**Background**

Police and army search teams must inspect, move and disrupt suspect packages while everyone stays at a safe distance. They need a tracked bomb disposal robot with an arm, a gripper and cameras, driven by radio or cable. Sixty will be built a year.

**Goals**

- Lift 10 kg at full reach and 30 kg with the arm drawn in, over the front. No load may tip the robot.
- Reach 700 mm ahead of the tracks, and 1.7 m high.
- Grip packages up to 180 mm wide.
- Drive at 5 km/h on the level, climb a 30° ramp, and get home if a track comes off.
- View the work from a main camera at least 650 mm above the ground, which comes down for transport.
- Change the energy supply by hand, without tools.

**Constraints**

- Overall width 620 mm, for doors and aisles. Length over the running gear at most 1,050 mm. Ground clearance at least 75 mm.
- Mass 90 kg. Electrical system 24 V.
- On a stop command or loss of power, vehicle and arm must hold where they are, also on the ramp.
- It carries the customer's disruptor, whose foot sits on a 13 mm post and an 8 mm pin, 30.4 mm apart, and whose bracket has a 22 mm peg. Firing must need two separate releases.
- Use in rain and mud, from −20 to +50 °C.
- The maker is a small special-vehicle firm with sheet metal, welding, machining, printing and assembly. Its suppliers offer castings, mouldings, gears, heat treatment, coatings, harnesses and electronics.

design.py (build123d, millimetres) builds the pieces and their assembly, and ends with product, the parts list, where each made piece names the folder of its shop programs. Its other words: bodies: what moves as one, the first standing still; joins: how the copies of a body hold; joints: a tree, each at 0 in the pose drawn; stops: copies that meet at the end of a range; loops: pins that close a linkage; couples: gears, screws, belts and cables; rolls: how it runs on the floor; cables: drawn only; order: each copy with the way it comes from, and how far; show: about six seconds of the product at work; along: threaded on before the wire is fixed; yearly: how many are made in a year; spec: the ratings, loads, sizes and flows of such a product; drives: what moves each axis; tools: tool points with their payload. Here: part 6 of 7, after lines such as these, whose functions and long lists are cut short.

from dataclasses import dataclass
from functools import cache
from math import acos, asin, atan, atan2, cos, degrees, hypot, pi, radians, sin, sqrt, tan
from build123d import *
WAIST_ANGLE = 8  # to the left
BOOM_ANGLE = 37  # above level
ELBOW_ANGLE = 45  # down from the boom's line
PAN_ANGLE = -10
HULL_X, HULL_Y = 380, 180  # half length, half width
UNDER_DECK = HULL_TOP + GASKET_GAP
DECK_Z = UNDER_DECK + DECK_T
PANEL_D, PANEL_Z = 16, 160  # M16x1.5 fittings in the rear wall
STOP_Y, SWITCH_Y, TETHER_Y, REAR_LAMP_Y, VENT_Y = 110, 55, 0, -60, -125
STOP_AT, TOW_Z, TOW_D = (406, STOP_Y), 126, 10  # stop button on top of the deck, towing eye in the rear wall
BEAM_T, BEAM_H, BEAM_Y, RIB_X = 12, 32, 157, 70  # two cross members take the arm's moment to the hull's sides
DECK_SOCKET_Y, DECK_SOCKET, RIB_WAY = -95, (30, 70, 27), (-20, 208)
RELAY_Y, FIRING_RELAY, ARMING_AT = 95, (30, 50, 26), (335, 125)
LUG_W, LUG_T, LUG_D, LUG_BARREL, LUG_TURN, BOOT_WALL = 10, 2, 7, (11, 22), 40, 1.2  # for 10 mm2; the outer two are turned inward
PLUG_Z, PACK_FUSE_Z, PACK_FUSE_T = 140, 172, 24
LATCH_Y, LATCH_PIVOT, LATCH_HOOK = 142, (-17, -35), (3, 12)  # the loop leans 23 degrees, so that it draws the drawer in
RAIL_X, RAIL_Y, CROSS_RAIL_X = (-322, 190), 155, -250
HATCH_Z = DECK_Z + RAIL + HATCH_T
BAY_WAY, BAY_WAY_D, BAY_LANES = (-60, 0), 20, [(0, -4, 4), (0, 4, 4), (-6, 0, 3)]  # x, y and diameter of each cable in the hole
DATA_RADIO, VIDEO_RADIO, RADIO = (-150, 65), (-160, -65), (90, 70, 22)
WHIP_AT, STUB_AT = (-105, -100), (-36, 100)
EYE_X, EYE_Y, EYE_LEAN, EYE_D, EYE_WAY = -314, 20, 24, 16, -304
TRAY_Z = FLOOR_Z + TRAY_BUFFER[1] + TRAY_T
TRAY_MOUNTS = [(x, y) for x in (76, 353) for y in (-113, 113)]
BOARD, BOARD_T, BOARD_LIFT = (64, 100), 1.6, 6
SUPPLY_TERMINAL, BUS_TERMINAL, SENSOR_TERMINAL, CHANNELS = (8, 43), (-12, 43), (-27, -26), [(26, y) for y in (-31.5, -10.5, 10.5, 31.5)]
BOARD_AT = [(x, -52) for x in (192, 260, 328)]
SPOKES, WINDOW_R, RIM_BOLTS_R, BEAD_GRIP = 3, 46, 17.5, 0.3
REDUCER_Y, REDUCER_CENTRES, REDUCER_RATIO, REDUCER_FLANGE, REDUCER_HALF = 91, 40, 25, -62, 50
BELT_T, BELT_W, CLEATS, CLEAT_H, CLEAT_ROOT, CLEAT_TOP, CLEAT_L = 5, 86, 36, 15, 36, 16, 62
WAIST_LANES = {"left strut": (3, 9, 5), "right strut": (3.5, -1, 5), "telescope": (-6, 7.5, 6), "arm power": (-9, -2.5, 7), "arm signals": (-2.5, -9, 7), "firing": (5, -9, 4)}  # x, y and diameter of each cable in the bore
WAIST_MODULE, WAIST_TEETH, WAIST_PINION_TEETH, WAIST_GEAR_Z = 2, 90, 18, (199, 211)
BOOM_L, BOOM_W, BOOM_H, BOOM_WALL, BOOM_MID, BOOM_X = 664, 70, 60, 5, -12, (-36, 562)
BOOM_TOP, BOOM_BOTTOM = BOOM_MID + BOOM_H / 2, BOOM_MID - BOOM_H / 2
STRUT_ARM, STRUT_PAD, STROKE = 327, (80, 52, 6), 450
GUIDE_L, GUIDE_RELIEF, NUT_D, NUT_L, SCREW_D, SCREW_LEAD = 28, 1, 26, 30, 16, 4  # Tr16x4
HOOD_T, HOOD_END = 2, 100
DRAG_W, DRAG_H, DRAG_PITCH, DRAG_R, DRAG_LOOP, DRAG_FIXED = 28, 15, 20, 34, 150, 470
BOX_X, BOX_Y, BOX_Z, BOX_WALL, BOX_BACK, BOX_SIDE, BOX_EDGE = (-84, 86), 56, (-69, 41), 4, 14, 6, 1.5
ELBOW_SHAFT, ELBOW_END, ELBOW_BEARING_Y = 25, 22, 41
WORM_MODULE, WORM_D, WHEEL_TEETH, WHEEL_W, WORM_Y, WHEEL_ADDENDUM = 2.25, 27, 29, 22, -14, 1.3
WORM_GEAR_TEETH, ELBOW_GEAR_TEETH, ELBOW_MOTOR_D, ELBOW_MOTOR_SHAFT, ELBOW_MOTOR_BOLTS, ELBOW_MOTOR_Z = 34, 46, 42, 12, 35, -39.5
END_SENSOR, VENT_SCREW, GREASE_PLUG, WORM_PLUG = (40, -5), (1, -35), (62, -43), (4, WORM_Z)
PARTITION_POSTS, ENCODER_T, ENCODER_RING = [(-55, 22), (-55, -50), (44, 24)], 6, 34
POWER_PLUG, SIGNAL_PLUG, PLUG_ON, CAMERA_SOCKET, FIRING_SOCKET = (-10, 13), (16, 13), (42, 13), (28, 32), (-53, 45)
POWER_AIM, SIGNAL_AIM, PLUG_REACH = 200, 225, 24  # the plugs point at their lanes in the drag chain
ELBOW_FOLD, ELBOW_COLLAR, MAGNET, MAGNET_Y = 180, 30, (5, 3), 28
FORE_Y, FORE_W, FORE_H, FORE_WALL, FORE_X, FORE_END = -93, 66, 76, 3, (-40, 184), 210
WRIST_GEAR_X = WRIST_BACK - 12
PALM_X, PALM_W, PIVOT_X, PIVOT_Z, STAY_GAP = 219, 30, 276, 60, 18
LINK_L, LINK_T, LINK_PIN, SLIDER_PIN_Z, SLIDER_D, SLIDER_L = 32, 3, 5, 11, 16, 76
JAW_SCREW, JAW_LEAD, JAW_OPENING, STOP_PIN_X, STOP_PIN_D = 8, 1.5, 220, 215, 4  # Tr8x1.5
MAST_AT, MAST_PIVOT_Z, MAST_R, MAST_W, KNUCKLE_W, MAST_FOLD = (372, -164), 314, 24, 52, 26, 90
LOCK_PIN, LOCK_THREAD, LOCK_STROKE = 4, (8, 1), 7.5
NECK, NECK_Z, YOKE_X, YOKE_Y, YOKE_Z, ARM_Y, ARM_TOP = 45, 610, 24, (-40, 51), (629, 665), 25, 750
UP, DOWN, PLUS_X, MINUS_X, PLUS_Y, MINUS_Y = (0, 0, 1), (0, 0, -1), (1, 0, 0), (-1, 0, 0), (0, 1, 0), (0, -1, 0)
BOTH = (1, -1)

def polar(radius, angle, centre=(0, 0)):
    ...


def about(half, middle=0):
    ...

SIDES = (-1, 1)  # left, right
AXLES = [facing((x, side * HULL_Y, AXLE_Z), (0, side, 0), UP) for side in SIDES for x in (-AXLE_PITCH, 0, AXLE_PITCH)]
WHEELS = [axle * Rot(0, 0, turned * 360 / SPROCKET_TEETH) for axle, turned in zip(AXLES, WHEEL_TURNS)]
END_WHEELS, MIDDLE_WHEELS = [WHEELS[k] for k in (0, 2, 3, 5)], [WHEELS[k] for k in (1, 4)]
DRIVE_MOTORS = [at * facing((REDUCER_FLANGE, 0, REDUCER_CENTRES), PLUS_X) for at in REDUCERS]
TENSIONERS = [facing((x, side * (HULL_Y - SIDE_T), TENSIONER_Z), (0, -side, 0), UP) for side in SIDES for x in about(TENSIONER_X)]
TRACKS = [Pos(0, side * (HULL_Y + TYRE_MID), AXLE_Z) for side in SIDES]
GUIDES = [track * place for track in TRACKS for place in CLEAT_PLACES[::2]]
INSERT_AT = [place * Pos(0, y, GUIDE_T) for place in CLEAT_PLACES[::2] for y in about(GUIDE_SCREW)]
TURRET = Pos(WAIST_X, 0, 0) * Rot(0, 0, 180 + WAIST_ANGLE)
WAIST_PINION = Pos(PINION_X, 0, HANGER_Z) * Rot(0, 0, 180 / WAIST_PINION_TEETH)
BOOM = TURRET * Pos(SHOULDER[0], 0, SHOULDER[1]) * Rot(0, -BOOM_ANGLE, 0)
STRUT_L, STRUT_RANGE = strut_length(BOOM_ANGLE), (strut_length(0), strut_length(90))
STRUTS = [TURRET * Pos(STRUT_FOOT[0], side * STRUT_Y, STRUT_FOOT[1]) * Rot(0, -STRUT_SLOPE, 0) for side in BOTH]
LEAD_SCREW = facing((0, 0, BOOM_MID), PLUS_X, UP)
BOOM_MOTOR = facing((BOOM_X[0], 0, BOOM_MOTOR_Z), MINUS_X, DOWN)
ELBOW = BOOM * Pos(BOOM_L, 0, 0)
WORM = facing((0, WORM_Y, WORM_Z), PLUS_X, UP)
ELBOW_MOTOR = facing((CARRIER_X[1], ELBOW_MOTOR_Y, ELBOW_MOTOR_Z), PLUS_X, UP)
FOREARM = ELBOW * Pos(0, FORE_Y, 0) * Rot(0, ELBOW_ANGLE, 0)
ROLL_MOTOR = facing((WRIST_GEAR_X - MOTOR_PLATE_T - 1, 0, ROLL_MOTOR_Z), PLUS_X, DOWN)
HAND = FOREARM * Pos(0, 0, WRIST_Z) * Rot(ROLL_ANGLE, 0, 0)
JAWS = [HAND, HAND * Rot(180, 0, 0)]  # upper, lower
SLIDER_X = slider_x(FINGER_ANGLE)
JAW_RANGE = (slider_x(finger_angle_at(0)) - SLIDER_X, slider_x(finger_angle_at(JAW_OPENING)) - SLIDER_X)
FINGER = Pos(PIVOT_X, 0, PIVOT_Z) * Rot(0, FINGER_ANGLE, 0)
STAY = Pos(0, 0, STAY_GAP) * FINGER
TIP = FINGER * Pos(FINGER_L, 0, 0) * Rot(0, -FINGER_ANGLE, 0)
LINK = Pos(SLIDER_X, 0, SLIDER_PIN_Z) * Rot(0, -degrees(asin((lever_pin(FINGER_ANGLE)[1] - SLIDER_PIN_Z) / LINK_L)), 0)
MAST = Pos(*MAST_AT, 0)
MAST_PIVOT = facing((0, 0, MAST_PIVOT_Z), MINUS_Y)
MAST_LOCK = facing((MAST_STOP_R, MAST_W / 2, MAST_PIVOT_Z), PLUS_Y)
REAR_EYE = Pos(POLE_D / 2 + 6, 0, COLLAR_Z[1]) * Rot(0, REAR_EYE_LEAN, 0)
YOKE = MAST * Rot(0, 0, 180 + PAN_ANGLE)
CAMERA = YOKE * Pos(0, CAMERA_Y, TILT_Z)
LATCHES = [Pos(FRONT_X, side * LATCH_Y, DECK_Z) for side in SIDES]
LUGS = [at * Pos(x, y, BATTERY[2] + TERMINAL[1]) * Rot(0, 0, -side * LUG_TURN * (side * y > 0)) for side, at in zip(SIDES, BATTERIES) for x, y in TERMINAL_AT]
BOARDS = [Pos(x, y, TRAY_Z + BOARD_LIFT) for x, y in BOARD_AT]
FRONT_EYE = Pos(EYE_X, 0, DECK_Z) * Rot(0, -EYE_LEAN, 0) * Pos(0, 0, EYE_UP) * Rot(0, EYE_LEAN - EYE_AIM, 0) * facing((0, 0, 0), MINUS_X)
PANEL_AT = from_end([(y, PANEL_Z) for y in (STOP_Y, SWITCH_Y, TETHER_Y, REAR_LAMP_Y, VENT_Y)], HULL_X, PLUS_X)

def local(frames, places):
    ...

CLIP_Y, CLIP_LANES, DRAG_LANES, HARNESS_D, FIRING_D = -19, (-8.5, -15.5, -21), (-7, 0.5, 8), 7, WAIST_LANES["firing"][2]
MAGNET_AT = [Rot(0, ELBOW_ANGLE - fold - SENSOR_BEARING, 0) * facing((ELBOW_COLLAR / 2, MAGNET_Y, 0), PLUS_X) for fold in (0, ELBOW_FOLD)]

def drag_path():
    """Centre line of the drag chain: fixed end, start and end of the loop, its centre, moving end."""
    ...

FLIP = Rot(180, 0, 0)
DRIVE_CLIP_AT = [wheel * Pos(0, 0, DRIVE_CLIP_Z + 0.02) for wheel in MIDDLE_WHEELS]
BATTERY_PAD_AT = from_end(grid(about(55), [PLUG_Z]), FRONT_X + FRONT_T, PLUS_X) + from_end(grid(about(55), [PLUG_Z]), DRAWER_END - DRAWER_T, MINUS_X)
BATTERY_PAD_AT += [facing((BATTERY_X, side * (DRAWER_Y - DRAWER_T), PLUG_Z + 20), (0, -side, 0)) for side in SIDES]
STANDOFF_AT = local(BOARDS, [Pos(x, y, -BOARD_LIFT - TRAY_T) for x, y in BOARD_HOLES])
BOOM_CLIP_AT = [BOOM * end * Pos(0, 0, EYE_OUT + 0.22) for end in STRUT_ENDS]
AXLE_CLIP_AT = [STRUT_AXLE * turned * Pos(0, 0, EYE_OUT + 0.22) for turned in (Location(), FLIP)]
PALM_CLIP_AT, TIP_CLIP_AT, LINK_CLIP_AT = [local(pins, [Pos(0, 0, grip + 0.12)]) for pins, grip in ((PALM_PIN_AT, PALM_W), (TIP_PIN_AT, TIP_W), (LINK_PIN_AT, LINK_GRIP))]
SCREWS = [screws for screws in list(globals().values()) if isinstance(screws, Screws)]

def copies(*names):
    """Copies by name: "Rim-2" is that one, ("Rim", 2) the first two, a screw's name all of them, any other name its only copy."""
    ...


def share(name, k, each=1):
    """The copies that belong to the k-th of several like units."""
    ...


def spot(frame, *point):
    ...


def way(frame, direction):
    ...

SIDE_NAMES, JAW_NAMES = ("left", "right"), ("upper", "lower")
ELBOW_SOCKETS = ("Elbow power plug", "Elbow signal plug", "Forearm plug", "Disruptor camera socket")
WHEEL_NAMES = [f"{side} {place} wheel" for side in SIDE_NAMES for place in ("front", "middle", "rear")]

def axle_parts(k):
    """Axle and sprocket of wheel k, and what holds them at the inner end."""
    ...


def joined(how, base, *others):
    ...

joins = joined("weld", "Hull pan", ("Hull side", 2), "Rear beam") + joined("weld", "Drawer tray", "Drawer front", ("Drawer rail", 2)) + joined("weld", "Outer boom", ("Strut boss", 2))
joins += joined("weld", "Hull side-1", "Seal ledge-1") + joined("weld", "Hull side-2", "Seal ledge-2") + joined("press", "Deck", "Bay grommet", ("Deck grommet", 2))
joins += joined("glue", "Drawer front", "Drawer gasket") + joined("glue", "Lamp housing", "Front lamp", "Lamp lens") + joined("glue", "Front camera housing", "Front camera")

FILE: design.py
joins += joined("glue", "Drawer front", ("Battery pad", 2)) + joined("glue", "Drawer tray", *copies(("Battery pad", 6))[2:]) + joined("press", "Electronics tray", ("Standoff", len(STANDOFF_AT)))
for k in range(len(WHEELS)):
    joins += joined("press", f"Axle housing-{k + 1}", *share("Axle bearing outer", k, 2), *share("Axle seal", k)) + joined("press", axle_parts(k)[0], *share("Axle bearing inner", k, 2))
for k in range(2):
    joins += joined("glue", f"Fingertip-{k + 1}", f"{JAW_NAMES[k].title()} pad")
    joins += joined("overmould", f"Track-{k + 1}", f"Track ply-{k + 1}", *share("Track insert", k, CLEATS))
joins += [[f"Tensioner sleeve-{k + 1}", f"Chain tensioner-{k + 1}", "press"] for k in range(len(TENSIONERS))]
joins += [[boot, lug, "press"] for boot, lug in zip(copies(("Terminal boot", len(LUGS))), copies(("Terminal lug", len(LUGS))))]
for shaft, gear in (("Waist motor shaft", "Waist pinion"), ("Telescope motor shaft", "Boom gear-2"), ("Elbow motor shaft", "Elbow gear"), ("Roll motor shaft", "Pinion")):
    joins += joined("glue", shaft, gear)  # the key drives; retaining compound keeps the gear on
joins += joined("press", "Waist plate", "Waist seal") + joined("press", "Waist bearing outer", ("Slew dowel", 2)) + joined("press", "Waist disc", "Waist grommet", ("Cheek dowel", 4))
joins += joined("press", "Cross rail", "Rail grommet") + joined("press", "Yoke", "Yoke grommet")
joins += joined("press", "Outer boom", ("Shoulder bush", 2)) + joined("press", "Elbow cover", ("Carrier dowel", 2))
joins += joined("glue", "Inner boom", "Boom head") + joined("glue", "Forearm tube", "Forearm root")  # epoxy takes up the play of these spigots in their tubes
joins += joined("press", "Root block", ("Screw bearing outer", 2)) + joined("press", "Lead screw", ("Screw bearing inner", 2))
joins += joined("press", "Elbow partition", "Partition seal") + joined("press", "Worm", ("Worm bearing inner", 2))
joins += joined("press", "Elbow cover", "Elbow bearing outer-1", "Elbow seal-1") + joined("press", "Elbow housing", "Elbow bearing outer-2", "Elbow seal-2")
joins += joined("press", "Elbow shaft", ("Elbow bearing inner", 2)) + joined("glue", "Elbow shaft", ("End magnet", 2), "Elbow encoder ring") + joined("press", "Disruptor mount", "Mount pin")
joins += joined("press", "Wrist block", ("Wrist bearing outer", 2)) + joined("press", "Wrist spindle", ("Wrist bearing inner", 2), ("Slider stop pin", 2))
joins += joined("press", "Slip ring bush", "Forearm root", "Slip ring") + joined("press", "Jaw motor", "Slip ring rotor")  # the rotor plugs onto the motor's terminal boss
joins += joined("glue", "Mast pole", "Mast knuckle", "Pan post")  # epoxy
joins += joined("press", "Mast foot", "Mast stop pin") + joined("press", "Yoke", ("Pan bearing outer", 2)) + joined("press", "Pan post", ("Pan bearing inner", 2), "Pan motor shaft")
joins += joined("press", "Camera shell", "Tilt pin", "Tilt motor shaft") + joined("glue", "Camera shell", "Camera bezel") + joined("glue", "Camera bezel", "Camera window")

WAIST_LEFT, WAIST_RIGHT, BOOM_LIFT, TILT_RANGE = 60, 90, 90, (-45, 90)


def joint(name, on, moves, frame, axis, limits=None, kind="hinge", **more):
    return {"name": name, "type": kind, "on": on, "moves": moves, "at": spot(frame, 0, 0, 0), "axis": way(frame, axis), **({"range": list(limits)} if limits else {}), **more}


def loop(first, second, frame):
    return {"between": [first, second], "at": spot(frame, 0, 0, 0), "axis": way(frame, PLUS_Y)}


def couple(follows, drive, between, **how):
    return {"follows": follows, "drive": drive, "between": copies(*between), **how}


def stops_of(name, limits, *pairs):
    return [{"joint": name, "at": at, "between": copies(*pair)} for at, pair in zip(limits, pairs * 2)]


RAM_RANGE = [length - STRUT_L for length in STRUT_RANGE]

joints = [joint(name, "frame", name, Pos(axle.position), MINUS_Y) for name, axle in zip(WHEEL_NAMES, AXLES)] + [
    joint("waist", "frame", "turret", TURRET * Pos(0, 0, DECK_Z), UP, (-WAIST_RIGHT - WAIST_ANGLE, WAIST_LEFT - WAIST_ANGLE)),
    joint("waist pinion", "frame", "waist pinion", WAIST_PINION, UP),
    joint("shoulder", "turret", "boom", BOOM, MINUS_Y, (-BOOM_ANGLE, BOOM_LIFT - BOOM_ANGLE),
          after={"telescope": 200, "elbow": ELBOW_ANGLE}),  # the controller runs the elbow out past front lamp and tracks before the last 4 degrees
    joint("telescope", "boom", "inner boom", BOOM * LEAD_SCREW, UP, (0, STROKE), "slide"),
    joint("lead screw", "boom", "lead screw", BOOM * LEAD_SCREW, UP),
    joint("telescope rotor", "boom", "telescope rotor", BOOM * BOOM_MOTOR, DOWN),
    joint("elbow", "inner boom", "forearm", ELBOW, MINUS_Y, (ELBOW_ANGLE - ELBOW_FOLD, ELBOW_ANGLE),
          after={"telescope": 200}),  # past 160 degrees the claw meets the right strut, so the controller runs the telescope out first
    joint("worm", "inner boom", "worm", ELBOW * WORM, UP),
    joint("elbow rotor", "inner boom", "elbow rotor", ELBOW * ELBOW_MOTOR, UP),
    joint("wrist", "forearm", "hand", HAND * Pos(FORE_END, 0, 0), PLUS_X),
    joint("roll rotor", "forearm", "roll rotor", FOREARM * ROLL_MOTOR, UP),
    joint("jaws", "hand", "slider", HAND * Pos(SLIDER_X, 0, 0), PLUS_X, JAW_RANGE, "slide"),
    joint("jaw screw", "hand", "jaw screw", HAND * Pos(WRIST_GEAR_X, 0, 0), PLUS_X),
    joint("mast lock", "frame", "mast lock", MAST * MAST_LOCK, UP, (0, LOCK_STROKE), "slide"),
    joint("mast", "frame", "mast", MAST * MAST_PIVOT, UP, (0, MAST_FOLD), holds_by=["Mast washer-1", "Mast knuckle-1"],  # the disc spring keeps 15 N m of friction against 6 of weight
          after={"mast lock": LOCK_STROKE, "waist": -WAIST_ANGLE, "pan": -PAN_ANGLE, "tilt": TILT_RANGE[1]}),
    joint("pan", "mast", "yoke", YOKE * Pos(0, 0, NECK_Z), UP, (-180 - PAN_ANGLE, 180 - PAN_ANGLE)),
    joint("tilt", "yoke", "camera", CAMERA, MINUS_Y, TILT_RANGE),
]
couples = [
    couple("waist pinion", "waist", ("Waist pinion", "Waist gear"), ratio=-WAIST_TEETH / WAIST_PINION_TEETH),
    couple("lead screw", "telescope", ("Lead screw", "Lead nut"), ratio=-360 / SCREW_LEAD, unit=True),
    couple("telescope rotor", "lead screw", ("Boom gear-2", "Boom gear-1"), ratio=-1),
    couple("worm", "elbow", ("Worm", "Worm wheel"), ratio=-WHEEL_TEETH),
    couple("elbow rotor", "worm", ("Elbow gear", "Worm pinion"), ratio=-WORM_GEAR_TEETH / ELBOW_GEAR_TEETH),
    couple("roll rotor", "wrist", ("Pinion", "Wrist gear"), ratio=-1),
    couple("jaw screw", "jaws", ("Jaw screw", "Jaw slider"), ratio=-360 / JAW_LEAD),
]
stops = stops_of("telescope", (0, STROKE), ("Boom head", "Front guide"), ("Rear guide", "Boom stop screw-1")) + stops_of("mast lock", (0, LOCK_STROKE), ("Mast lock pin", "Mast lock"))
stops += stops_of("jaws", JAW_RANGE, ("Jaw slider", "Slider stop pin")) + stops_of("mast", (0, MAST_FOLD), ("Mast knuckle", "Mast stop pin"))
loops = []
for k, side in enumerate(SIDE_NAMES):
    middle, n = f"{side} middle wheel", k + 1
    joints += [joint(f"{side} rotor", "frame", f"{side} rotor", DRIVE_MOTORS[k], UP), joint(f"{side} strut", "turret", f"{side} strut", STRUTS[k], MINUS_Y),
               joint(f"{side} ram", f"{side} strut", f"{side} ram", STRUTS[k], PLUS_X, RAM_RANGE, "slide")]
    loops += [loop(f"{side} ram", "boom", STRUTS[k] * Pos(STRUT_L, 0, 0))]
    stops += stops_of(f"{side} ram", RAM_RANGE, (f"Strut rod-{n}", f"Strut case-{n}"))
    couples += [couple(f"{side} rotor", middle, (f"Reducer worm-{n}", f"Reducer output-{n}"), ratio=REDUCER_RATIO, unit=True)]
    couples += [couple(f"{side} {end} wheel", middle, (sprocket, f"Twin sprocket-{n}"), belt=chain) for end, sprocket, chain in zip(("front", "rear"), share("Sprocket", k, 2), share("Chain", k, 2))]
for jaw, frame in zip(JAW_NAMES, JAWS):
    joints += [joint(f"{jaw} {part}", on, f"{jaw} {part}", frame * at, PLUS_Y) for part, on, at in (("finger", "hand", FINGER), ("stay", "hand", STAY), ("tip", f"{jaw} finger", TIP), ("link", "slider", LINK))]
    loops += [loop(f"{jaw} link", f"{jaw} finger", frame * LINK * Pos(LINK_L, 0, 0)), loop(f"{jaw} tip", f"{jaw} stay", frame * TIP * Pos(0, 0, STAY_GAP))]


def drive(name, by, rated, peak, speed, **more):
    return {"joint": name, "by": copies(*by), "rated": rated, "peak": peak, "speed": speed, **more}


# Wheels and wrist have brakes that springs apply when the power goes; the other axes lock themselves, on worms and lead screws.
drives = [drive(f"{side} middle wheel", (f"Drive motor-{k + 1}", f"Drive rotor-{k + 1}"), 28, 57, 768, brake=True) for k, side in enumerate(SIDE_NAMES)] + [  # 1.5 N m x 25 x 0.75; 6 km/h
    drive("waist", ("Waist motor", "Waist motor shaft"), 70, 100, 14),  # 15 N m x 5 x 0.95
    drive("shoulder", ("Strut case-1", "Strut rod-1"), 490, 590, 5),
    drive("telescope", ("Telescope motor", "Telescope motor shaft"), 1000, 1600, 17),  # 2 N m on a lead of 4 at 0.33
    drive("elbow", ("Elbow motor", "Elbow motor shaft"), 170, 190, 10),  # running, 20 N m x 34/46 x 29 x 0.4; from rest at the bridge's limit, 27 N m x 34/46 x 29 x 0.33; 30 kg ask 151
    drive("wrist", ("Roll motor", "Roll motor shaft"), 8, 12, 72, brake=True),
    drive("jaws", ("Jaw motor", "Jaw screw"), 1500, 2000, 5),  # at the pads 145 N when shut, 190 N at 100 open
    drive("pan", ("Pan motor", "Pan motor shaft"), 1.5, 2, 42),
    drive("tilt", ("Tilt motor", "Tilt motor shaft"), 1.5, 2, 42),
]

# ================================================================ order of assembly
WORLD = Location()
SCREW_BY_NAME = {s.name: s for s in SCREWS}


def put(frame, direction, travel, *names):
    return [{"put": [name for given in names for name in ([given] if given[0] == "@" else copies(given))], "from": way(frame, direction), "travel": travel}]


def start(*names):
    return [{"put": copies(*names)}]


def wound(*names):
    return [{"put": copies(*names), "in_place": "wound"}]


def stretched(*names):
    return [{"put": copies(*names), "in_place": "opened"}]


def group(name, *steps):
    return [{"group": name, "steps": sum(steps, [])}]


def fitted(name, *steps, frame=WORLD, direction=UP, travel=60):
    """A group that is built aside and then put on."""
    return group(name, *steps) + put(frame, direction, travel, f"@{name}")


def along_each(name, places, travel, only=None):
    """Each copy comes down its own z axis; those that come the same way go in one step."""
    by_way = {}
    for k, at in enumerate(places):
        if only is None or f"{name}-{k + 1}" in only:
            by_way.setdefault(tuple(round(v, 6) for v in way(at, UP)), []).append(f"{name}-{k + 1}")
    return [{"put": names, "from": direction, "travel": travel} for direction, names in by_way.items()]


def screw_in(*names, only=None):
    return [step for s in map(SCREW_BY_NAME.get, names) for step in along_each(s.name, local(s.frames, s.places), s.length + 12, only)]


def bearing(name, k, frame, direction, travel):
    return put(frame, direction, travel, f"{name} bearing outer-{k}", f"{name} bearing inner-{k}")


def axle_steps(k):
    """Each bearing slides along the shank, and is pressed on by a sleeve that bears on both its rings."""
    at, n, (axle, sprocket, *_) = WHEELS[k], k + 1, axle_parts(k)
    keys = [f"Sprocket key-{n}"] + (share("Reducer key", k // 3) if at in MIDDLE_WHEELS else [])
    steps = start(axle) + bearing("Axle", 2 * k + 2, at, DOWN, 190) + put(at, DOWN, 180, f"Axle spacer-{n}") + put(at, DOWN, 200, f"Axle housing-{n}") + bearing("Axle", 2 * k + 1, at, DOWN, 145)
    steps += put(at, UP, 60, f"Axle seal-{n}") + stretched(f"Housing O-ring-{n}") + put(at, PLUS_X, 10, *keys)
    return fitted(f"axle {n}", steps, frame=at, travel=140) + screw_in("Housing screw", only=share("Housing screw", k, 4)) + put(at, DOWN, 132 if at in MIDDLE_WHEELS else 40, sprocket)


def drive_steps(k):
    at, n = DRIVE_MOTORS[k], k + 1
    arm = put(WORLD, MINUS_X, 10, f"Torque arm-{n}") + screw_in("Reducer screw", only=share("Reducer screw", k, 4))
    arm += put(WORLD, DOWN, 20, f"Torque buffer-{n}") + put(WORLD, UP, 14, f"Torque arm nut-{n}")
    return fitted(f"drive {n}", start(f"Reducer case-{n}", f"Reducer output-{n}", f"Reducer worm-{n}"), arm, put(at, DOWN, 30, f"Drive motor-{n}", f"Drive rotor-{n}"),
                  screw_in("Drive motor screw", only=share("Drive motor screw", k, 4)), frame=MIDDLE_WHEELS[k], direction=DOWN, travel=91) + put(DRIVE_CLIP_AT[k], MINUS_X, 25, f"Drive axle clip-{n}")


def track_steps(k):
    """The limp tyres are worked in between the track's guides, their rims are closed on them, and all goes onto the three axles."""
    at, three = AXLES[3 * k], lambda name: share(name, k, 3)
    guides = along_each("Track guide", [place * FLIP for place in GUIDES], 10, share("Track guide", k, CLEATS // 2)) + screw_in("Guide screw", only=share("Guide screw", k, CLEATS))
    wheels = stretched(*three("Tyre"))  # squeezed in flat, and inflated last to tension the track
    wheels += put(at, UP, 50, *three("Rim")) + put(at, DOWN, 50, *three("Rim back")) + screw_in("Rim screw", only=share("Rim screw", k, 3 * SPOKES))
    belt = start(f"Track ply-{k + 1}") + along_each("Track insert", local(TRACKS, INSERT_AT), 10, share("Track insert", k, CLEATS)) + [{"put": [f"Track-{k + 1}"], "in_place": "poured"}]  # in its mould
    return fitted(f"{SIDE_NAMES[k]} track", belt, guides, wheels, frame=at, travel=75) + put(at, UP, 30, *three("Wheel washer"))


def jaw_steps(k):
    at, n = JAWS[k], k + 1
    pinned = lambda name, clips: put(at, PLUS_Y, 45, *share(name, k, 2)) + put(clips[2 * k], MINUS_X, 8, *share(f"{name} clip", k, 2))
    steps = put(at, PLUS_X, 40, f"Finger-{n}") + put(at, UP, 30, f"Finger stay-{n}") + pinned("Palm pin", PALM_CLIP_AT)
    steps += fitted(f"tip {n}", start(f"Fingertip-{n}"), put(at, DOWN, 10, f"{JAW_NAMES[k].title()} pad"), frame=at, direction=PLUS_X, travel=25) + pinned("Tip pin", TIP_CLIP_AT)
    return steps + put(at, MINUS_Y, 10, f"Jaw link-{2 * k + 1}") + put(at, PLUS_Y, 10, f"Jaw link-{2 * k + 2}") + pinned("Link pin", LINK_CLIP_AT)


hull_steps = start("Hull pan") + put(WORLD, UP, 40, "Rear beam") + put(WORLD, MINUS_Y, 20, "Hull side-1") + put(WORLD, PLUS_Y, 20, "Hull side-2") + put(WORLD, UP, 10, ("Seal ledge", 2))
hull_steps += sum([axle_steps(k) for k in range(len(WHEELS))], []) + along_each("Axle washer", [at * FLIP for at in END_WHEELS], 10) + screw_in("Axle screw") + wound(("Chain", 4))
for n, at in enumerate(TENSIONERS, 1):
    hull_steps += fitted(f"tensioner {n}", start(f"Chain tensioner-{n}"), put(at, UP, 40, f"Tensioner sleeve-{n}"), frame=at, travel=40)
hull_steps += along_each("Tensioner washer", TENSIONERS, 10) + screw_in("Tensioner screw") + drive_steps(0) + drive_steps(1) + screw_in("Torque buffer screw")
hull_steps += put(WORLD, PLUS_X, 20, "Tow eye") + put(WORLD, MINUS_X, 18, "Tow washer") + put(WORLD, MINUS_X, 18, "Tow nut")
hull_steps += put(WORLD, UP, 140, ("Drawer runner", 2), "Drawer socket", ("Buffer", 4)) + screw_in("Runner screw", "Socket screw", "Buffer screw")
hull_steps += fitted("electronics", start("Electronics tray"), put(WORLD, DOWN, 12, ("Standoff", len(STANDOFF_AT))),
                     put(WORLD, UP, 20, "Drive controller", "Controller", "Converter", "Contactor", "Fuse block", ("Driver board", len(BOARDS))), screw_in("Box screw", "Board screw"), travel=130)
hull_steps += put(WORLD, UP, 10, ("Tray nut", len(TRAY_MOUNTS)))
hull_steps += put(WORLD, PLUS_X, 35, "Stop socket", "Key switch", "Tether socket", "Rear lamp", "Breather") + put(WORLD, MINUS_X, 28, ("Panel nut", len(PANEL_AT)))

deck_steps = start("Deck") + put(WORLD, DOWN, 10, "Bay grommet", ("Deck grommet", 2)) + put(WORLD, UP, 35, "Stop button", "Arming switch") + put(WORLD, DOWN, 28, "Stop nut", "Arming nut")
deck_steps += fitted("deck rib", start("Deck rib"), put(WORLD, PLUS_X, 10, "Deck socket", "Deck plug"), put(WORLD, PLUS_X, 10, "Firing relay"), screw_in("Deck socket screw", "Relay screw"),
                     direction=DOWN, travel=10) + screw_in("Deck rib screw")
deck_steps += fitted("waist plate", start("Waist plate"), put(WORLD, DOWN, 10, "Waist plate O-ring"), travel=15) + screw_in("Waist plate screw")
deck_steps += fitted("waist bearing", start("Waist bearing outer", "Waist bearing inner"), put(WORLD, UP, 15, ("Slew dowel", 2)), direction=DOWN, travel=25)
deck_steps += screw_in("Slew screw") + put(WORLD, UP, 12, "Waist seal")
deck_steps += fitted("turret", start("Waist disc"), put(WORLD, UP, 15, "Waist grommet", ("Cheek dowel", 4)), put(WORLD, UP, 10, ("Turret cheek", 2)), screw_in("Cheek screw"), travel=25)
deck_steps += put(WORLD, DOWN, 20, "Waist gear") + screw_in("Waist gear screw")
deck_steps += fitted("waist drive", start("Waist motor hanger"), put(WORLD, DOWN, 25, "Waist motor", "Waist motor shaft"), screw_in("Waist motor screw"), put(WORLD, UP, 20, "Waist pinion"), direction=DOWN, travel=40)
deck_steps += screw_in("Hanger screw") + fitted(
    "rails", start("Cross rail"), put(WORLD, UP, 25, "Rail grommet"), put(WORLD, MINUS_Y, 30, "Corner nut-1"), put(WORLD, PLUS_Y, 30, "Corner nut-4"), put(WORLD, MINUS_Y, 10, "Long rail-1"), put(WORLD, PLUS_Y, 10, "Long rail-2"),
    put(WORLD, MINUS_X, 60, "Corner nut-2", "Corner nut-3"), *[put(WORLD, PLUS_X, 400, *share("Rail nut", k, 2)) for k in range(3)], put(WORLD, UP, 35, ("Corner bracket", 2)), screw_in("Corner screw"), travel=40)
deck_steps += screw_in("Rail screw") + put(WORLD, UP, 35, "Radio bay") + put(WORLD, UP, 35, ("Bay post", 4), "Data radio", "Video transmitter") + screw_in("Bay screw", "Radio screw")
deck_steps += fitted("hatch", start("Hatch"), put(WORLD, UP, 12, "Video antenna", "Data antenna"), put(WORLD, DOWN, 10, ("Antenna nut", 2)), travel=20) + screw_in("Hatch screw")
deck_steps += fitted("front lamp", start("Lamp housing"), put(WORLD, MINUS_X, 25, "Front lamp"), put(WORLD, MINUS_X, 10, "Lamp lens"), travel=10)
deck_steps += fitted("front camera", start("Front camera housing"), put(FRONT_EYE, UP, 25, "Front camera"), travel=10) + screw_in("Lamp screw", "Front camera screw")
deck_steps += put(WORLD, UP, 15, "Deck gland", "Rear camera gland", "Mast foot") + screw_in("Mast foot screw")

drawer_steps = start("Drawer tray") + put(WORLD, MINUS_X, 10, "Drawer front") + put(WORLD, MINUS_Y, 10, "Drawer rail-1") + put(WORLD, PLUS_Y, 10, "Drawer rail-2")
drawer_steps += put(WORLD, PLUS_X, 180, "Drawer gasket") + screw_in("Front screw") + put(WORLD, MINUS_Y, 10, "Drawer catch") + screw_in("Catch screw")
drawer_steps += fitted("handle", start("Handle bar"), put(WORLD, MINUS_Y, 10, "Handle arm-1"), put(WORLD, PLUS_Y, 10, "Handle arm-2"), screw_in("Bar screw"), direction=MINUS_X, travel=10)
drawer_steps += screw_in("Handle screw") + put(WORLD, MINUS_X, 10, ("Latch", 2)) + screw_in("Latch screw") + put(WORLD, PLUS_X, 10, "Drawer plug", "Pack fuse") + screw_in("Plug screw", "Pack fuse screw")
drawer_steps += along_each("Battery pad", BATTERY_PAD_AT, 10) + put(WORLD, UP, 120, "Battery-1") + put(WORLD, UP, 120, "Battery-2")
drawer_steps += put(WORLD, UP, 40, "Battery strap") + screw_in("Strap screw") + put(WORLD, UP, 10, ("Terminal lug", len(LUGS))) + screw_in("Terminal screw") + stretched(("Terminal boot", len(LUGS)))

inner_boom_steps = start("Inner boom") + put(BOOM, PLUS_X, 55, "Boom head") + screw_in("Boom head screw") + put(BOOM, MINUS_X, 600, "Front guide") + put(BOOM, MINUS_X, 50, "Nut plug") + put(BOOM, MINUS_X, 40, "Rear guide")
inner_boom_steps += screw_in("Rear guide screw")
boom_steps = start("Outer boom") + put(BOOM, PLUS_Y, 10, "Strut boss-1") + put(BOOM, MINUS_Y, 10, "Strut boss-2") + put(BOOM, PLUS_Y, 10, "Shoulder bush-1") + put(BOOM, MINUS_Y, 10, "Shoulder bush-2")
boom_steps += fitted("telescope", inner_boom_steps, put(BOOM, MINUS_X, 510, "Lead screw", "Lead nut"), screw_in("Nut screw"), frame=BOOM, direction=PLUS_X, travel=630) + screw_in("Front guide screw")
boom_steps += put(BOOM, DOWN, 10, "Stop plate") + screw_in("Boom stop screw", "Stop plate screw")
boom_steps += fitted("boom root", start("Root block"), bearing("Screw", 1, BOOM, MINUS_X, 12), put(BOOM, PLUS_X, 55, "Screw spacer"), bearing("Screw", 2, BOOM, PLUS_X, 12),
                     put(BOOM, PLUS_X, 25, "Telescope motor", "Telescope motor shaft"), screw_in("Boom motor screw"), put(BOOM, MINUS_X, 15, "Boom gear-2"), frame=BOOM, direction=MINUS_X, travel=130) + screw_in("Root screw")
boom_steps += put(BOOM, MINUS_X, 15, "Boom gear-1") + put(BOOM, MINUS_X, 10, "Gear washer-1") + screw_in("Screw gear screw") + put(BOOM, MINUS_X, 20, "Gear cover") + screw_in("Gear cover screw")
boom_steps += put(BOOM, UP, 70, "Motor hood") + screw_in("Hood screw") + put(BOOM, PLUS_Y, 20, "Strut pin-1") + put(BOOM, MINUS_Y, 20, "Strut pin-2")

worm_steps = start("Worm carrier") + bearing("Worm", 1, ELBOW, PLUS_X, 95) + put(ELBOW, PLUS_X, 95, "Worm") + bearing("Worm", 2, ELBOW, PLUS_X, 27) + put(ELBOW, UP, 25, "Worm key")
worm_steps += put(ELBOW, PLUS_X, 20, "Worm shim") + put(ELBOW, PLUS_X, 20, "Worm plate") + screw_in("Worm plate screw")
worm_steps += put(ELBOW, MINUS_X, 110, "Elbow motor", "Elbow motor shaft") + screw_in("Elbow motor screw") + put(ELBOW, PLUS_X, 20, "Worm pinion") + put(ELBOW, PLUS_X, 20, "Elbow gear")
worm_steps += put(ELBOW, PLUS_X, 10, "Gear washer-2") + screw_in("Worm gear screw")
cover_steps = start("Elbow cover") + bearing("Elbow", 1, ELBOW, PLUS_Y, 12)
cover_steps += fitted("elbow shaft", start("Elbow shaft"), put(ELBOW, UP, 10, "Worm wheel key"), put(ELBOW, MINUS_Y, 125, "Worm wheel"), put(ELBOW, MINUS_Y, 90, "Elbow shim"), frame=ELBOW, direction=PLUS_Y, travel=100)
cover_steps += put(ELBOW, MINUS_Y, 80, "Elbow seal-1") + put(ELBOW, PLUS_Y, 10, ("Partition post", 3)) + screw_in("Partition post screw")
cover_steps += fitted("partition", start("Elbow partition"), put(ELBOW, PLUS_Y, 10, "Partition seal"), frame=ELBOW, direction=PLUS_Y, travel=85) + screw_in("Partition screw")
cover_steps += along_each("End magnet", local([ELBOW], MAGNET_AT), 8) + put(ELBOW, PLUS_Y, 50, "Elbow encoder ring")
cover_steps += fitted("worm unit", worm_steps, frame=ELBOW, direction=DOWN, travel=110) + put(ELBOW, MINUS_Y, 25, ("Carrier dowel", 2)) + screw_in("Carrier screw")
elbow_steps = start("Elbow housing") + bearing("Elbow", 2, ELBOW, MINUS_Y, 110) + put(ELBOW, MINUS_Y, 110, "End sensor", "Elbow encoder") + screw_in("Sensor screw", "Encoder screw")
elbow_steps += put(ELBOW, UP, 12, *ELBOW_SOCKETS, "Firing socket") + screw_in("Firing socket screw")
elbow_steps += fitted("elbow drive", cover_steps, frame=ELBOW, direction=MINUS_Y, travel=140) + screw_in("Elbow cover screw", "Grease plug", "Vent screw")
elbow_steps += put(ELBOW, PLUS_Y, 35, "Elbow seal-2") + put(ELBOW, UP, 10, "Forearm key", "Mount key")
elbow_steps += put(ELBOW, PLUS_Y, 30, "Mount hub") + put(ELBOW, PLUS_Y, 10, "Elbow washer-1") + screw_in("Elbow shaft screw", only=["Elbow shaft screw-1"])
elbow_steps += fitted("mount", start("Disruptor mount"), put(ELBOW, PLUS_Y, 18, "Mount stud", "Mount pin"), frame=ELBOW, direction=PLUS_Y, travel=15) + screw_in("Mount screw")

hand_steps = start("Wrist spindle") + put(HAND, PLUS_X, 10, "Palm") + screw_in("Palm screw") + put(HAND, PLUS_X, 110, "Jaw slider") + put(HAND, PLUS_Y, 20, "Slider stop pin-1") + put(HAND, MINUS_Y, 20, "Slider stop pin-2")
hand_steps += jaw_steps(0) + jaw_steps(1)
wrist_steps = start("Wrist block") + screw_in("Wrist face screw") + bearing("Wrist", 1, HAND, MINUS_X, 10) + put(HAND, PLUS_X, 35, "Wrist spacer") + bearing("Wrist", 2, HAND, PLUS_X, 10) + fitted("claw", hand_steps, frame=HAND, direction=PLUS_X, travel=55)
wrist_steps += put(HAND, UP, 10, "Wrist key") + put(HAND, MINUS_X, 15, "Wrist gear") + put(HAND, MINUS_X, 75, "Jaw motor", "Jaw screw") + put(HAND, MINUS_X, 10, "Slip ring", "Slip ring rotor")
wrist_steps += fitted("roll drive", start("Roll motor bracket"), put(FOREARM, MINUS_X, 20, "Roll motor", "Roll motor shaft"), screw_in("Roll motor screw"), put(FOREARM, PLUS_X, 20, "Pinion"),
                      frame=FOREARM, travel=40) + screw_in("Roll bracket screw")
forearm_steps = start("Forearm tube") + fitted("forearm root", start("Forearm root"), put(FOREARM, PLUS_X, 12, "Slip ring bush"), frame=FOREARM, direction=MINUS_X, travel=70)
forearm_steps += screw_in("Forearm root screw", "Forearm side screw") + put(FOREARM, MINUS_X, 12, "Forearm gland")
forearm_steps += fitted("wrist", wrist_steps, frame=FOREARM, direction=PLUS_X, travel=175) + screw_in("Wrist block screw") + put(FOREARM, MINUS_Y, 10, "Claw camera") + screw_in("Claw camera screw")

camera_steps = start("Camera shell") + put(CAMERA, PLUS_Y, 20, "Tilt pin") + put(CAMERA, MINUS_X, 110, "Zoom camera") + screw_in("Camera screw") + put(CAMERA, MINUS_X, 15, "Camera back") + screw_in("Camera back screw")
camera_steps += put(CAMERA, PLUS_X, 25, "Camera bezel") + put(CAMERA, PLUS_X, 10, "Camera window")
head_steps = start("Yoke") + put(YOKE, PLUS_Y, 40, "Yoke grommet") + bearing("Pan", 2, YOKE, DOWN, 20) + bearing("Pan", 1, YOKE, DOWN, 12) + put(YOKE, UP, 55, "Pan motor", "Pan motor shaft") + put(YOKE, PLUS_Y, 40, "Tilt motor", "Tilt motor shaft")
head_steps += screw_in("Head motor screw") + put(YOKE, UP, 10, "Yoke lid") + screw_in("Yoke lid screw") + fitted("camera", camera_steps, frame=YOKE, direction=MINUS_Y, travel=70)
head_steps += put(YOKE, MINUS_Y, 15, "Yoke cheek") + put(YOKE, PLUS_Y, 10, "Yoke cover") + screw_in("Yoke cheek screw", "Yoke cover screw")
mast_steps = start("Mast knuckle") + put(WORLD, UP, 45, "Mast pole")
mast_steps += fitted("rear camera", start("Mast collar"), put(MAST * REAR_EYE, UP, 10, "Rear camera"), screw_in("Rear camera screw"), travel=280) + screw_in("Collar set screw")
mast_steps += put(WORLD, UP, 30, "Pan post") + screw_in("Post peg screw") + fitted("head", head_steps, travel=25)

deck_steps += fitted("mast", mast_steps, travel=60) + put(WORLD, MINUS_X, 40, ("Mast washer", 2)) + screw_in("Mast bolt") + put(WORLD, MINUS_Y, 15, "Disc spring") + put(WORLD, MINUS_Y, 15, "Mast nut")
deck_steps += put(WORLD, PLUS_Y, 55, "Mast stop pin") + put(WORLD, PLUS_Y, 25, "Mast lock", "Mast lock pin")
deck_steps += fitted("boom", boom_steps, frame=BOOM, direction=UP, travel=120) + put(BOOM, PLUS_Y, 30, "Shoulder pin-1") + put(BOOM, MINUS_Y, 30, "Shoulder pin-2") + screw_in("Shoulder set screw")
deck_steps += put(TURRET, PLUS_Y, 170, "Strut axle")
for k, side in enumerate(BOTH):
    deck_steps += put(TURRET, (0, side, 0), 65, f"Strut spacer-{k + 1}")
    deck_steps += fitted(f"strut {k + 1}", start(f"Strut case-{k + 1}", f"Strut rod-{k + 1}"), put(STRUTS[k], MINUS_X, 20, f"Strut load cell-{k + 1}"), frame=TURRET, direction=(0, side, 0), travel=65)
    deck_steps += put(AXLE_CLIP_AT[k], MINUS_X, 15, f"Strut axle clip-{k + 1}") + put(BOOM_CLIP_AT[k], MINUS_X, 15, f"Strut pin clip-{k + 1}")
deck_steps += put(WORLD, UP, 55, "Mast brace") + screw_in("Brace screw", "Brace leg screw")
deck_steps += fitted("elbow", elbow_steps, frame=BOOM, direction=PLUS_X, travel=20) + sum([put(BOOM, MINUS_X, 60, screw) for screw in copies("Elbow back screw")], [])
deck_steps += fitted("forearm", forearm_steps, frame=ELBOW, direction=MINUS_Y, travel=75) + put(ELBOW, MINUS_Y, 10, "Elbow washer-2") + screw_in("Elbow shaft screw", only=["Elbow shaft screw-2"])
deck_steps += put(BOOM, UP, 30, "Drag chain", "Drag chain end") + put(BOOM, UP, 10, ("Cable clip", 2)) + screw_in("Drag chain screw", "Drag chain end screw", "Cable clip screw")

# Arm, mast and deck are built and wired as one unit, which meets the hull's looms at one plug. For service it lifts off again, and lays open the chains, drives and boards.
order = hull_steps + put(WORLD, UP, 10, "Deck gasket") + fitted("deck", deck_steps, travel=80) + screw_in("Deck screw") + put(WORLD, UP, 200, "Rear beam screw")
order += fitted("drawer", drawer_steps, direction=MINUS_X, travel=200)
order += [{**put(WORLD, PLUS_X, 20, ("Latch keeper", 2))[0], "turn": {"at": spot(LATCHES[0], LATCH_HOOK[0], 0, LATCH_HOOK[1]), "axis": MINUS_Y, "angle": 90}}] + screw_in("Keeper screw")
order += track_steps(0) + track_steps(1) + screw_in("Wheel screw")

# ================================================================ cables
def cable(d, *runs, finish="black rubber"):
    """A cable through corners, each bent to a little over three diameters; a run is (body, frame, corners...)."""
    corners = [(body, Vector(spot(frame, *corner))) for body, frame, *points in runs for corner in points]
    legs = [b - a for (_, a), (_, b) in zip(corners, corners[1:])]
    through = [(*corners[0], legs[0])]
    room = [leg.length * (0.95 if k in (0, len(legs) - 1) else 0.49) for k, leg in enumerate(legs)]
    for k, ((body, corner), before, after) in enumerate(zip(corners[1:], legs, legs[1:])):
        lead = min(max(3.1 * d * tan(radians(before.get_angle(after)) / 2), d), room[k], room[k + 1])
        through += [(body, corner - before.normalized() * lead, before), (body, corner + after.normalized() * lead, after)]
    return {"d": d, "finish": finish, "through": [[body, tuple(point), tuple(heading.normalized())] for body, point, heading in through + [(*corners[-1], legs[-1])]]}


def in_hull(*corners):
    return ("frame", WORLD, *corners)


def on_board(k, terminal, above=0):
    return spot(BOARDS[k], *terminal, BOARD_T + above)


def to_socket(k, height=0):
    """The last corners of the k-th lead that comes to the deck socket from behind."""
    y, z = DECK_SOCKET_Y + 28 - 9 * k, SOCKET_Z + height
    return (SOCKET_X[1] + 25, y, z), (SOCKET_X[1], y, z)


def up_the_waist(lane, top, *runs, source=None):
    """From the deck socket, or from a source under the deck, through a loop that takes the twist, and up its lane in the waist's bore to height top."""
    *place, d = WAIST_LANES[lane]
    k = list(WAIST_LANES).index(lane)
    near, end = to_socket(k)
    low = 172 + 2 * k
    first = [source, (*source[:2], low)] if source else [end, near, (185, near[1], low), (235, near[1] + 12, low)]
    return cable(d, in_hull(*first, spot(TURRET, *place, low)), ("turret", TURRET, (*place, top)), *runs)


def loom(k, *onward):
    """From the deck plug in a loop between the drives, which lets the deck be raised by 150 to pull the plug."""
    lane, z = 12 * (k % 2), PLUG_MID - 7 + 9 * (k // 2)
    x, out, bend, back = SOCKET_X[0] + 9 + lane, lane - 34, lane - 122, 42 - lane
    return cable(8, in_hull((x, DECK_SOCKET_Y + DECK_SOCKET[1] / 2, z), (x, out, z), (bend, out, z), (bend, back, z - 20), (-20, back, z - 22), *onward))


def along_the_boom(lane, k, top, *on_elbow, source=None):
    """One of the arm's three cables: round the boom's tail, through clips and drag chain, and on over the elbow's top."""
    clip, wide, inside = CLIP_Y + CLIP_LANES[k], -49 - 7.5 * k, DRAG_LANES[k]
    out, beside = 9 * min(k, 1), (HARNESS_D + FIRING_D) / 2 * (lane == "firing")  # the firing pair lies beside the power cable: behind it, it would sweep the mast's foot
    side, low, high, turn_x = -HOOD_SIDE - beside, -42 - 2 * beside, 42 + out, 530 + 8 * k
    return up_the_waist(lane, top, ("turret", TURRET, (-62, -28 + 9 * k, 266)),
                        ("boom", BOOM, (-72 - out, side, low), (-66 - out, side, high), (165, side, high), (225, clip, ARM_LANE), (440, clip, ARM_LANE), (480, wide, CHAIN_LOW), (turn_x, wide, CHAIN_LOW),
                         (turn_x, inside, CHAIN_LOW + 1), (DRAG_FIXED, inside, CHAIN_LOW), *[(x, inside, z) for x, z in CHAIN_BEND], (BOOM_L + BOX_X[0] - 12, inside, CHAIN_HIGH + 1.3)),
                        in_box(*[(x, y, CHAIN_HIGH + 1) for x, y in on_elbow]), source=source)


def from_lug(k, *onward, finish="black rubber"):
    """A battery lead from the k-th lug's barrel, and down behind the drawer."""
    end, bend = [spot(LUGS[k], LUG_BARREL[1] + run, 0, LUG_D / 2) for run in (0, 20)]
    return cable(6, in_hull(end, bend, *[(bend[0], bend[1] + y, z) for y, z in onward]), finish=finish)


def coiled(d, socket, first, last):
    """A lead of 200 to the elbow motor's tail, which lets the cover's unit be drawn right out before it is unplugged; its coil lies between two y."""
    y = [first + (last - first) * k / 4 for k in range(5)]
    return cable(d, in_box((*socket, PLUG_IN), (*socket, 20), (-63, y[0], 20), (-63, y[1], -11), (-30, y[2], -11), (-30, y[3], 14.5), (-58, y[4], 14.5), (-58, y[4], -22.2)))


def between_sockets(d, first, second, low, *round_by):
    return cable(d, in_box((*first, PLUG_IN), *[(*corner, low) for corner in (first, *round_by, second)], (*second, PLUG_IN)))


def in_box(*corners):
    return ("inner boom", ELBOW, *corners)


RED = "#b3261e rubber"
(_, CHAIN_LOW), _, _, (_, CHAIN_MID), (_, CHAIN_HIGH) = drag_path()
CHAIN_BEND = [polar(DRAG_R / cos(radians(15)), angle, (DRAG_LOOP, CHAIN_MID)) for angle in range(255, 90, -30)]
ARM_LANE, HOOD_SIDE, PLUG_IN = BOOM_TOP + 1.5 + HARNESS_D / 2, BOOM_W / 2 + HOOD_T + 5, BOX_Z[1] - 8
SOCKET_X, SOCKET_Z = about(DECK_SOCKET[0] / 2, RIB_X + (BEAM_T + DECK_SOCKET[0]) / 2), UNDER_DECK - 1 - DECK_SOCKET[2] / 2
PLUG_MID, RELAY_X, SWITCH_BACK = SOCKET_Z - DECK_SOCKET[2] / 2 - 11, RIB_X + BEAM_T / 2 + FIRING_RELAY[0], DECK_Z - 30
FAN_OUT = [(x - 8, -42 - 10 * k, 158) for k, (x, _) in enumerate(BOARD_AT)]
BOARD_TAILS = [(*CHANNELS, SENSOR_TERMINAL), (*CHANNELS, SENSOR_TERMINAL), (*CHANNELS[:3], SENSOR_TERMINAL)]
pin = lambda socket, angle: polar(4, angle, socket)
through_rib = lambda y, z: [(RIB_X - 25, RIB_WAY[0] + y, RIB_WAY[1] + z), (RIB_X + 22 + y, RIB_WAY[0] + y, RIB_WAY[1] + z), (RIB_X + 22 + y, DECK_SOCKET_Y + DECK_SOCKET[1] / 2, RIB_WAY[1] + z)]

# Rails. Battery, 24 V 14 Ah, with its 80 A fuse in the link between the blocks, and a bolted lug under a boot on each terminal; pulling the drawer isolates it. Its leads, to
#   the contactor and the drive controller, are single cores of 10 mm2; every other cable has all the cores of its circuit, the return too. The drives take some 10 A on
#   the level, 63 A on a slope of 35 degrees, and 100 A for seconds.
#   Charging, 29 V 4 A: from two ways of the tether socket through the fuse block's diode and 5 A fuse to the battery's side of the contactor, so it works with the key off.
#   Drive rail, 24 V 80 A, behind the contactor: the drive controller (2 x 60 A) and the three driver boards (15 A fuse each; four bridges of 40 milliohm that limit
#     at 7.3 A; 5 V 1 A on each board for its logic, encoders, load cells and end switch).
#   Logic rail, 12 V 10 A, from the converter behind the key switch: controller, radios, cameras and lamps.
# Drive controller: left and right drive motor (25 A, 50 A peak, on 4 mm2) with their brakes, encoders and thermistors.
# All that is on the deck comes through the deck socket; from its plug one loom goes to each board, and one to the controller.
# Board 1: waist (2.4 A) with its absolute encoder on the sensor socket, left and right strut (2.5 A), each with its load cell on the second encoder line, telescope (3 A).
# Board 2: elbow (5.4 A, 7.3 A peak: 1.9 and 3.5 W in its hot bridge) with ring encoder and end switch, roll (1 A), jaws (1.3 A, over the slip ring), and the roll brake on its fourth bridge.
# Board 3: pan and tilt (0.2 A), a channel each, the firing pulse on the third, and the telescope's absolute encoder on its sensor socket. Struts, pan and tilt send their absolute
#   position as a pulse width on their channel's encoder line, so that no axis with ends but the jaws loses its place when the power goes. All listen to the controller on RS-485.
# Controller's loom: 12 V, video and control of claw, zoom and rear camera, the firing relay's coil, radios and front lamp. The controller passes the video on to the
#   transmitter's switch, where the front camera comes in too. The fifth camera comes with the disruptor, which is not fitted, and has its own socket on the elbow.
# Firing: drive rail, board 3's bridge, firing relay, arming switch, and a screened pair that shares no cable or plug, to the firing socket. Relay and switch each open both
#   cores and short the side toward the socket, and so does the socket's cap. Whoever loads keeps the arming key; the stop takes the firing energy away with the drive rail.
# Elbow power plug, 12 ways: elbow motor 4 (two a pole), roll and jaws 4, brake 2, camera supply 2. Signal plug, 17 of 19 ways: three motor encoders 6, 5 V and ground 2,
#   ring encoder 4, end switch 1, two videos 4. Forearm plug, 16 of 19 ways: two motors 4, brake 2, encoders 6, camera 4.
# Stop: the key switch, the button and the controller's link watchdog lie in series with the contactor's coil; each cuts the drive rail, the brakes fall in, and the worms and screws hold.
# Tipping: the payloads hold over the front. The load cells under the struts weigh the arm, standing or moving, whichever axis picked the load up. From them, the arm's position
#   and its inclinometer the controller works out the moment about the tyres. At 80% of tipping it stops each move of waist, shoulder, telescope, elbow or wheels that would
#   raise it, and leaves those that lower it; square to the side, with the arm and the ground level, that allows 15 kg with the telescope in and 6.5 kg at full reach.
# Waist, boom and jaws: the controller also stops each move that would put more than 70 N m on the waist, keeps the boom out of its last 7 degrees upright while the waist is well to the right,
#   where the drag chain can meet the camera head, and holds the jaws to 500 N beyond 180 of opening and until their place is found.
# Heat: the sealed hull has no vents but its breather; some 120 W pass from the air to 0.9 m2 of aluminium, 14 K over ambient. The elbow motor loses some 25 W for the
#   18 s of a full swing under load, into the worm plate and the sealed box's 2 kg of metal: under 1 K a swing.
cables = [
    *[from_lug(k, (0, PACK_FUSE_Z + 11)) for k in (1, 2)],  # link through the pack fuse
    from_lug(0, (0, PLUG_Z), (21, PLUG_Z), finish=RED), from_lug(3, (0, PLUG_Z), (-21, PLUG_Z)),  # to the drawer's plug
    cable(6, in_hull((-169, -3, 127), (160, -3, 127), (190, 10, 127), (262, 10, 127), (275, 32, 127)), finish=RED),  # socket to contactor
    cable(6, in_hull((-169, -3, 118), (160, -3, 118), (190, 10, 118), (290, 10, 118), (315, 25, 118))),  # socket to the return bar
    cable(6, in_hull((240, 45, 150), (205, 5, 143), (150, -30, 137)), finish=RED),  # contactor to drive controller
    cable(6, in_hull((322, 25, 126), (305, 3, 136), (200, 3, 136), (150, -20, 130))),  # its return
    *[cable(5, in_hull((290, y, 125), (305, y, 125)), finish=RED) for y in (50, 70)],  # both sides of the contactor to the fuse block
    cable(5, in_hull((312, 62, 135), (312, 58, PANEL_Z), (350, SWITCH_Y, PANEL_Z)), finish=RED),  # fuse block to key switch and back
    *[cable(5, in_hull((311, 28, 135), (308, 18, 152), on_board(k, SUPPLY_TERMINAL, 36), on_board(k, SUPPLY_TERMINAL)), finish=RED) for k in range(len(BOARDS))],  # fuse block to boards
    cable(5, in_hull((305, 90, 120), (290, 104, 120), (240, 104, 120), (225, 90, 120)), finish=RED),  # fuse block to converter
    cable(5, in_hull((165, 60, 120), (150, 60, 120)), finish=RED),  # converter to controller
    cable(3, in_hull((*STOP_AT, SWITCH_BACK), (*STOP_AT, PANEL_Z), (HULL_X + 14, STOP_Y, PANEL_Z))),  # stop button to its socket
    cable(4, in_hull((350, STOP_Y, PANEL_Z), (290, STOP_Y, PANEL_Z), (265, 88, 150))),  # and on to the contactor's coil
    cable(4, in_hull((240, 75, 145), (165, 75, 145), (150, 75, 132))),  # coil to the controller's watchdog
    cable(5, in_hull((350, TETHER_Y, PANEL_Z), (300, 20, 168), (215, 22, 168), (200, 30, 150), (168, 36, 144), (150, 40, 136))),  # tether socket
    cable(4, in_hull((350, TETHER_Y + 4, PANEL_Z - 4), (333, TETHER_Y + 8, PANEL_Z - 2), (333, 40, PANEL_Z - 2), (333, 40, TRAY_Z + 22)), finish=RED),  # its charger pair to the fuse block
    cable(3, in_hull((350, REAR_LAMP_Y, PANEL_Z), (335, -108, 140), (160, -110, 140), (150, -98, 130))),  # rear lamp
    cable(4, in_hull((100, 7, 136), (100, -13, 136))),  # RS-485 to the drive controller
    cable(4, in_hull((150, 14, 132), on_board(0, BUS_TERMINAL, 22), on_board(0, BUS_TERMINAL))),
    *[cable(4, in_hull(on_board(k, BUS_TERMINAL), on_board(k, BUS_TERMINAL, 22), on_board(k + 1, BUS_TERMINAL, 22), on_board(k + 1, BUS_TERMINAL))) for k in range(len(BOARDS) - 1)],
    *[cable(10, in_hull((74, -28 + 8 * side, 138), (20, side * 22, 138), (-135, side * 25, 138), (-180, side * 30, 178), (-192, side * 59, 185))) for side in SIDES],  # drive motors
    loom(0, (30, 30, 138), (74, 30, 138)),  # to the controller
    *[loom(k + 1, (75, fan[1], fan[2]), fan) for k, fan in enumerate(FAN_OUT)],
    *[cable(4, in_hull(FAN_OUT[k], on_board(k, terminal, 32), on_board(k, terminal))) for k, tails in enumerate(BOARD_TAILS) for terminal in tails],

    cable(5, in_hull((SOCKET_X[1], -64, SOCKET_Z - 9), (125, -64, SOCKET_Z - 9), (160, -58, 172), (160, -30, 172))),  # waist motor
    *[cable(4, in_hull((radio[0] + RADIO[0] / 2, 45 * side, 242), (BAY_WAY[0], 4 * side, 246), (BAY_WAY[0], 4 * side, RIB_WAY[1] - 2), *through_rib(2.5 * side, -2)))
      for side, radio in zip(SIDES, (VIDEO_RADIO, DATA_RADIO))],
    *[cable(3, in_hull((radio[0] + RADIO[0] / 2, 0.9 * y, 240), (x, y, 240), (x, y, HATCH_Z - 9))) for radio, (x, y) in ((VIDEO_RADIO, WHIP_AT), (DATA_RADIO, STUB_AT))],  # antennas
    cable(3, in_hull((CROSS_RAIL_X, 0, 275), (CROSS_RAIL_X, 0, 215), (-100, 12, 215), (-30, 12, 215), *through_rib(0, 2))),  # front lamp
    cable(3, in_hull((VIDEO_RADIO[0] + RADIO[0] / 2, -36, 246), (BAY_WAY[0] - 6, 0, 250), (BAY_WAY[0] - 6, 0, 215), (-200, -8, 217), (EYE_WAY, 0, 216), (EYE_WAY, 0, 256))),  # front camera
    *[up_the_waist(f"{name} strut", 300, ("turret", TURRET, (2, 42 * side, 338)), (f"{name} strut", STRUTS[k], (80, -13.5 * side, 53.5))) for k, (name, side) in enumerate(zip(SIDE_NAMES, BOTH))],
    up_the_waist("telescope", 266, ("turret", TURRET, (-62, 28, 266)),
                 ("boom", BOOM, (-72, HOOD_SIDE, -42), (-66, HOOD_SIDE, 42), (178, HOOD_SIDE, 50), (178, 20, BOOM_TOP + 3.5), (95, 20, BOOM_TOP + 3.5), (78, 12, 28))),
    *[cable(3, (f"{name} strut", STRUTS[k], (0, 0, 11), (0, 0, 40), (11, 0, 40))) for k, name in enumerate(SIDE_NAMES)],  # load cells, on through the struts' own cables
    along_the_boom("arm signals", 0, 270, (-60, DRAG_LANES[0]), *[polar(PLUG_REACH + run, SIGNAL_AIM, SIGNAL_PLUG) for run in (11, 0)]),
    along_the_boom("arm power", 1, 270, *[polar(PLUG_REACH + run, POWER_AIM, POWER_PLUG) for run in (13, 0)]),
    cable(5, in_hull((100, DECK_SOCKET_Y + DECK_SOCKET[1] / 2, 217), (100, RELAY_Y - FIRING_RELAY[1] / 2, 217))),  # firing feed and relay coil
    cable(FIRING_D, in_hull((RELAY_X, 108, 209), (170, 112, 205), (280, 120, 185), (ARMING_AT[0] - 1, ARMING_AT[1] + 3, 185), (ARMING_AT[0] - 1, ARMING_AT[1] + 3, SWITCH_BACK))),  # relay to arming switch
    along_the_boom("firing", 2, 281, (FIRING_SOCKET[0], DRAG_LANES[2]), (FIRING_SOCKET[0], FIRING_SOCKET[1] - 9), source=(ARMING_AT[0] + 1, ARMING_AT[1] - 3, SWITCH_BACK)),
    coiled(4, pin(POWER_PLUG, 150), 46, 30),  # elbow motor
    coiled(3, pin(SIGNAL_PLUG, 225), 7, 20),  # its encoder
    cable(3, in_box((*pin(SIGNAL_PLUG, 135), PLUG_IN), (17.5, 18, 7), (17.5, ELBOW_BEARING_Y - ENCODER_T, 7))),  # ring encoder
    cable(3, in_box((*SIGNAL_PLUG, PLUG_IN), (*SIGNAL_PLUG, 20), (END_SENSOR[0], 10, END_SENSOR[1]), (END_SENSOR[0], MAGNET_Y - 2.5, END_SENSOR[1]))),  # end switch
    between_sockets(4, pin(POWER_PLUG, 30), pin(PLUG_ON, 45), 18.5, (19, 25)), between_sockets(3, pin(SIGNAL_PLUG, 315), pin(PLUG_ON, 270), 23),  # on to the forearm plug
    between_sockets(3, pin(POWER_PLUG, 90), pin(CAMERA_SOCKET, 165), 23), between_sockets(3, pin(SIGNAL_PLUG, 45), pin(CAMERA_SOCKET, 0), 23),  # and to the disruptor's camera
    cable(6, in_box((PLUG_ON[0], PLUG_ON[1] - PLUG_REACH, CHAIN_HIGH), (PLUG_ON[0], -40, CHAIN_HIGH), (-60, -44, CHAIN_HIGH), (-112, -80, 38), (-128, FORE_Y, 75)),
          ("forearm", FOREARM, (-105, 0, 22), (30, 0, 22))),  # slack loop to the roll motor
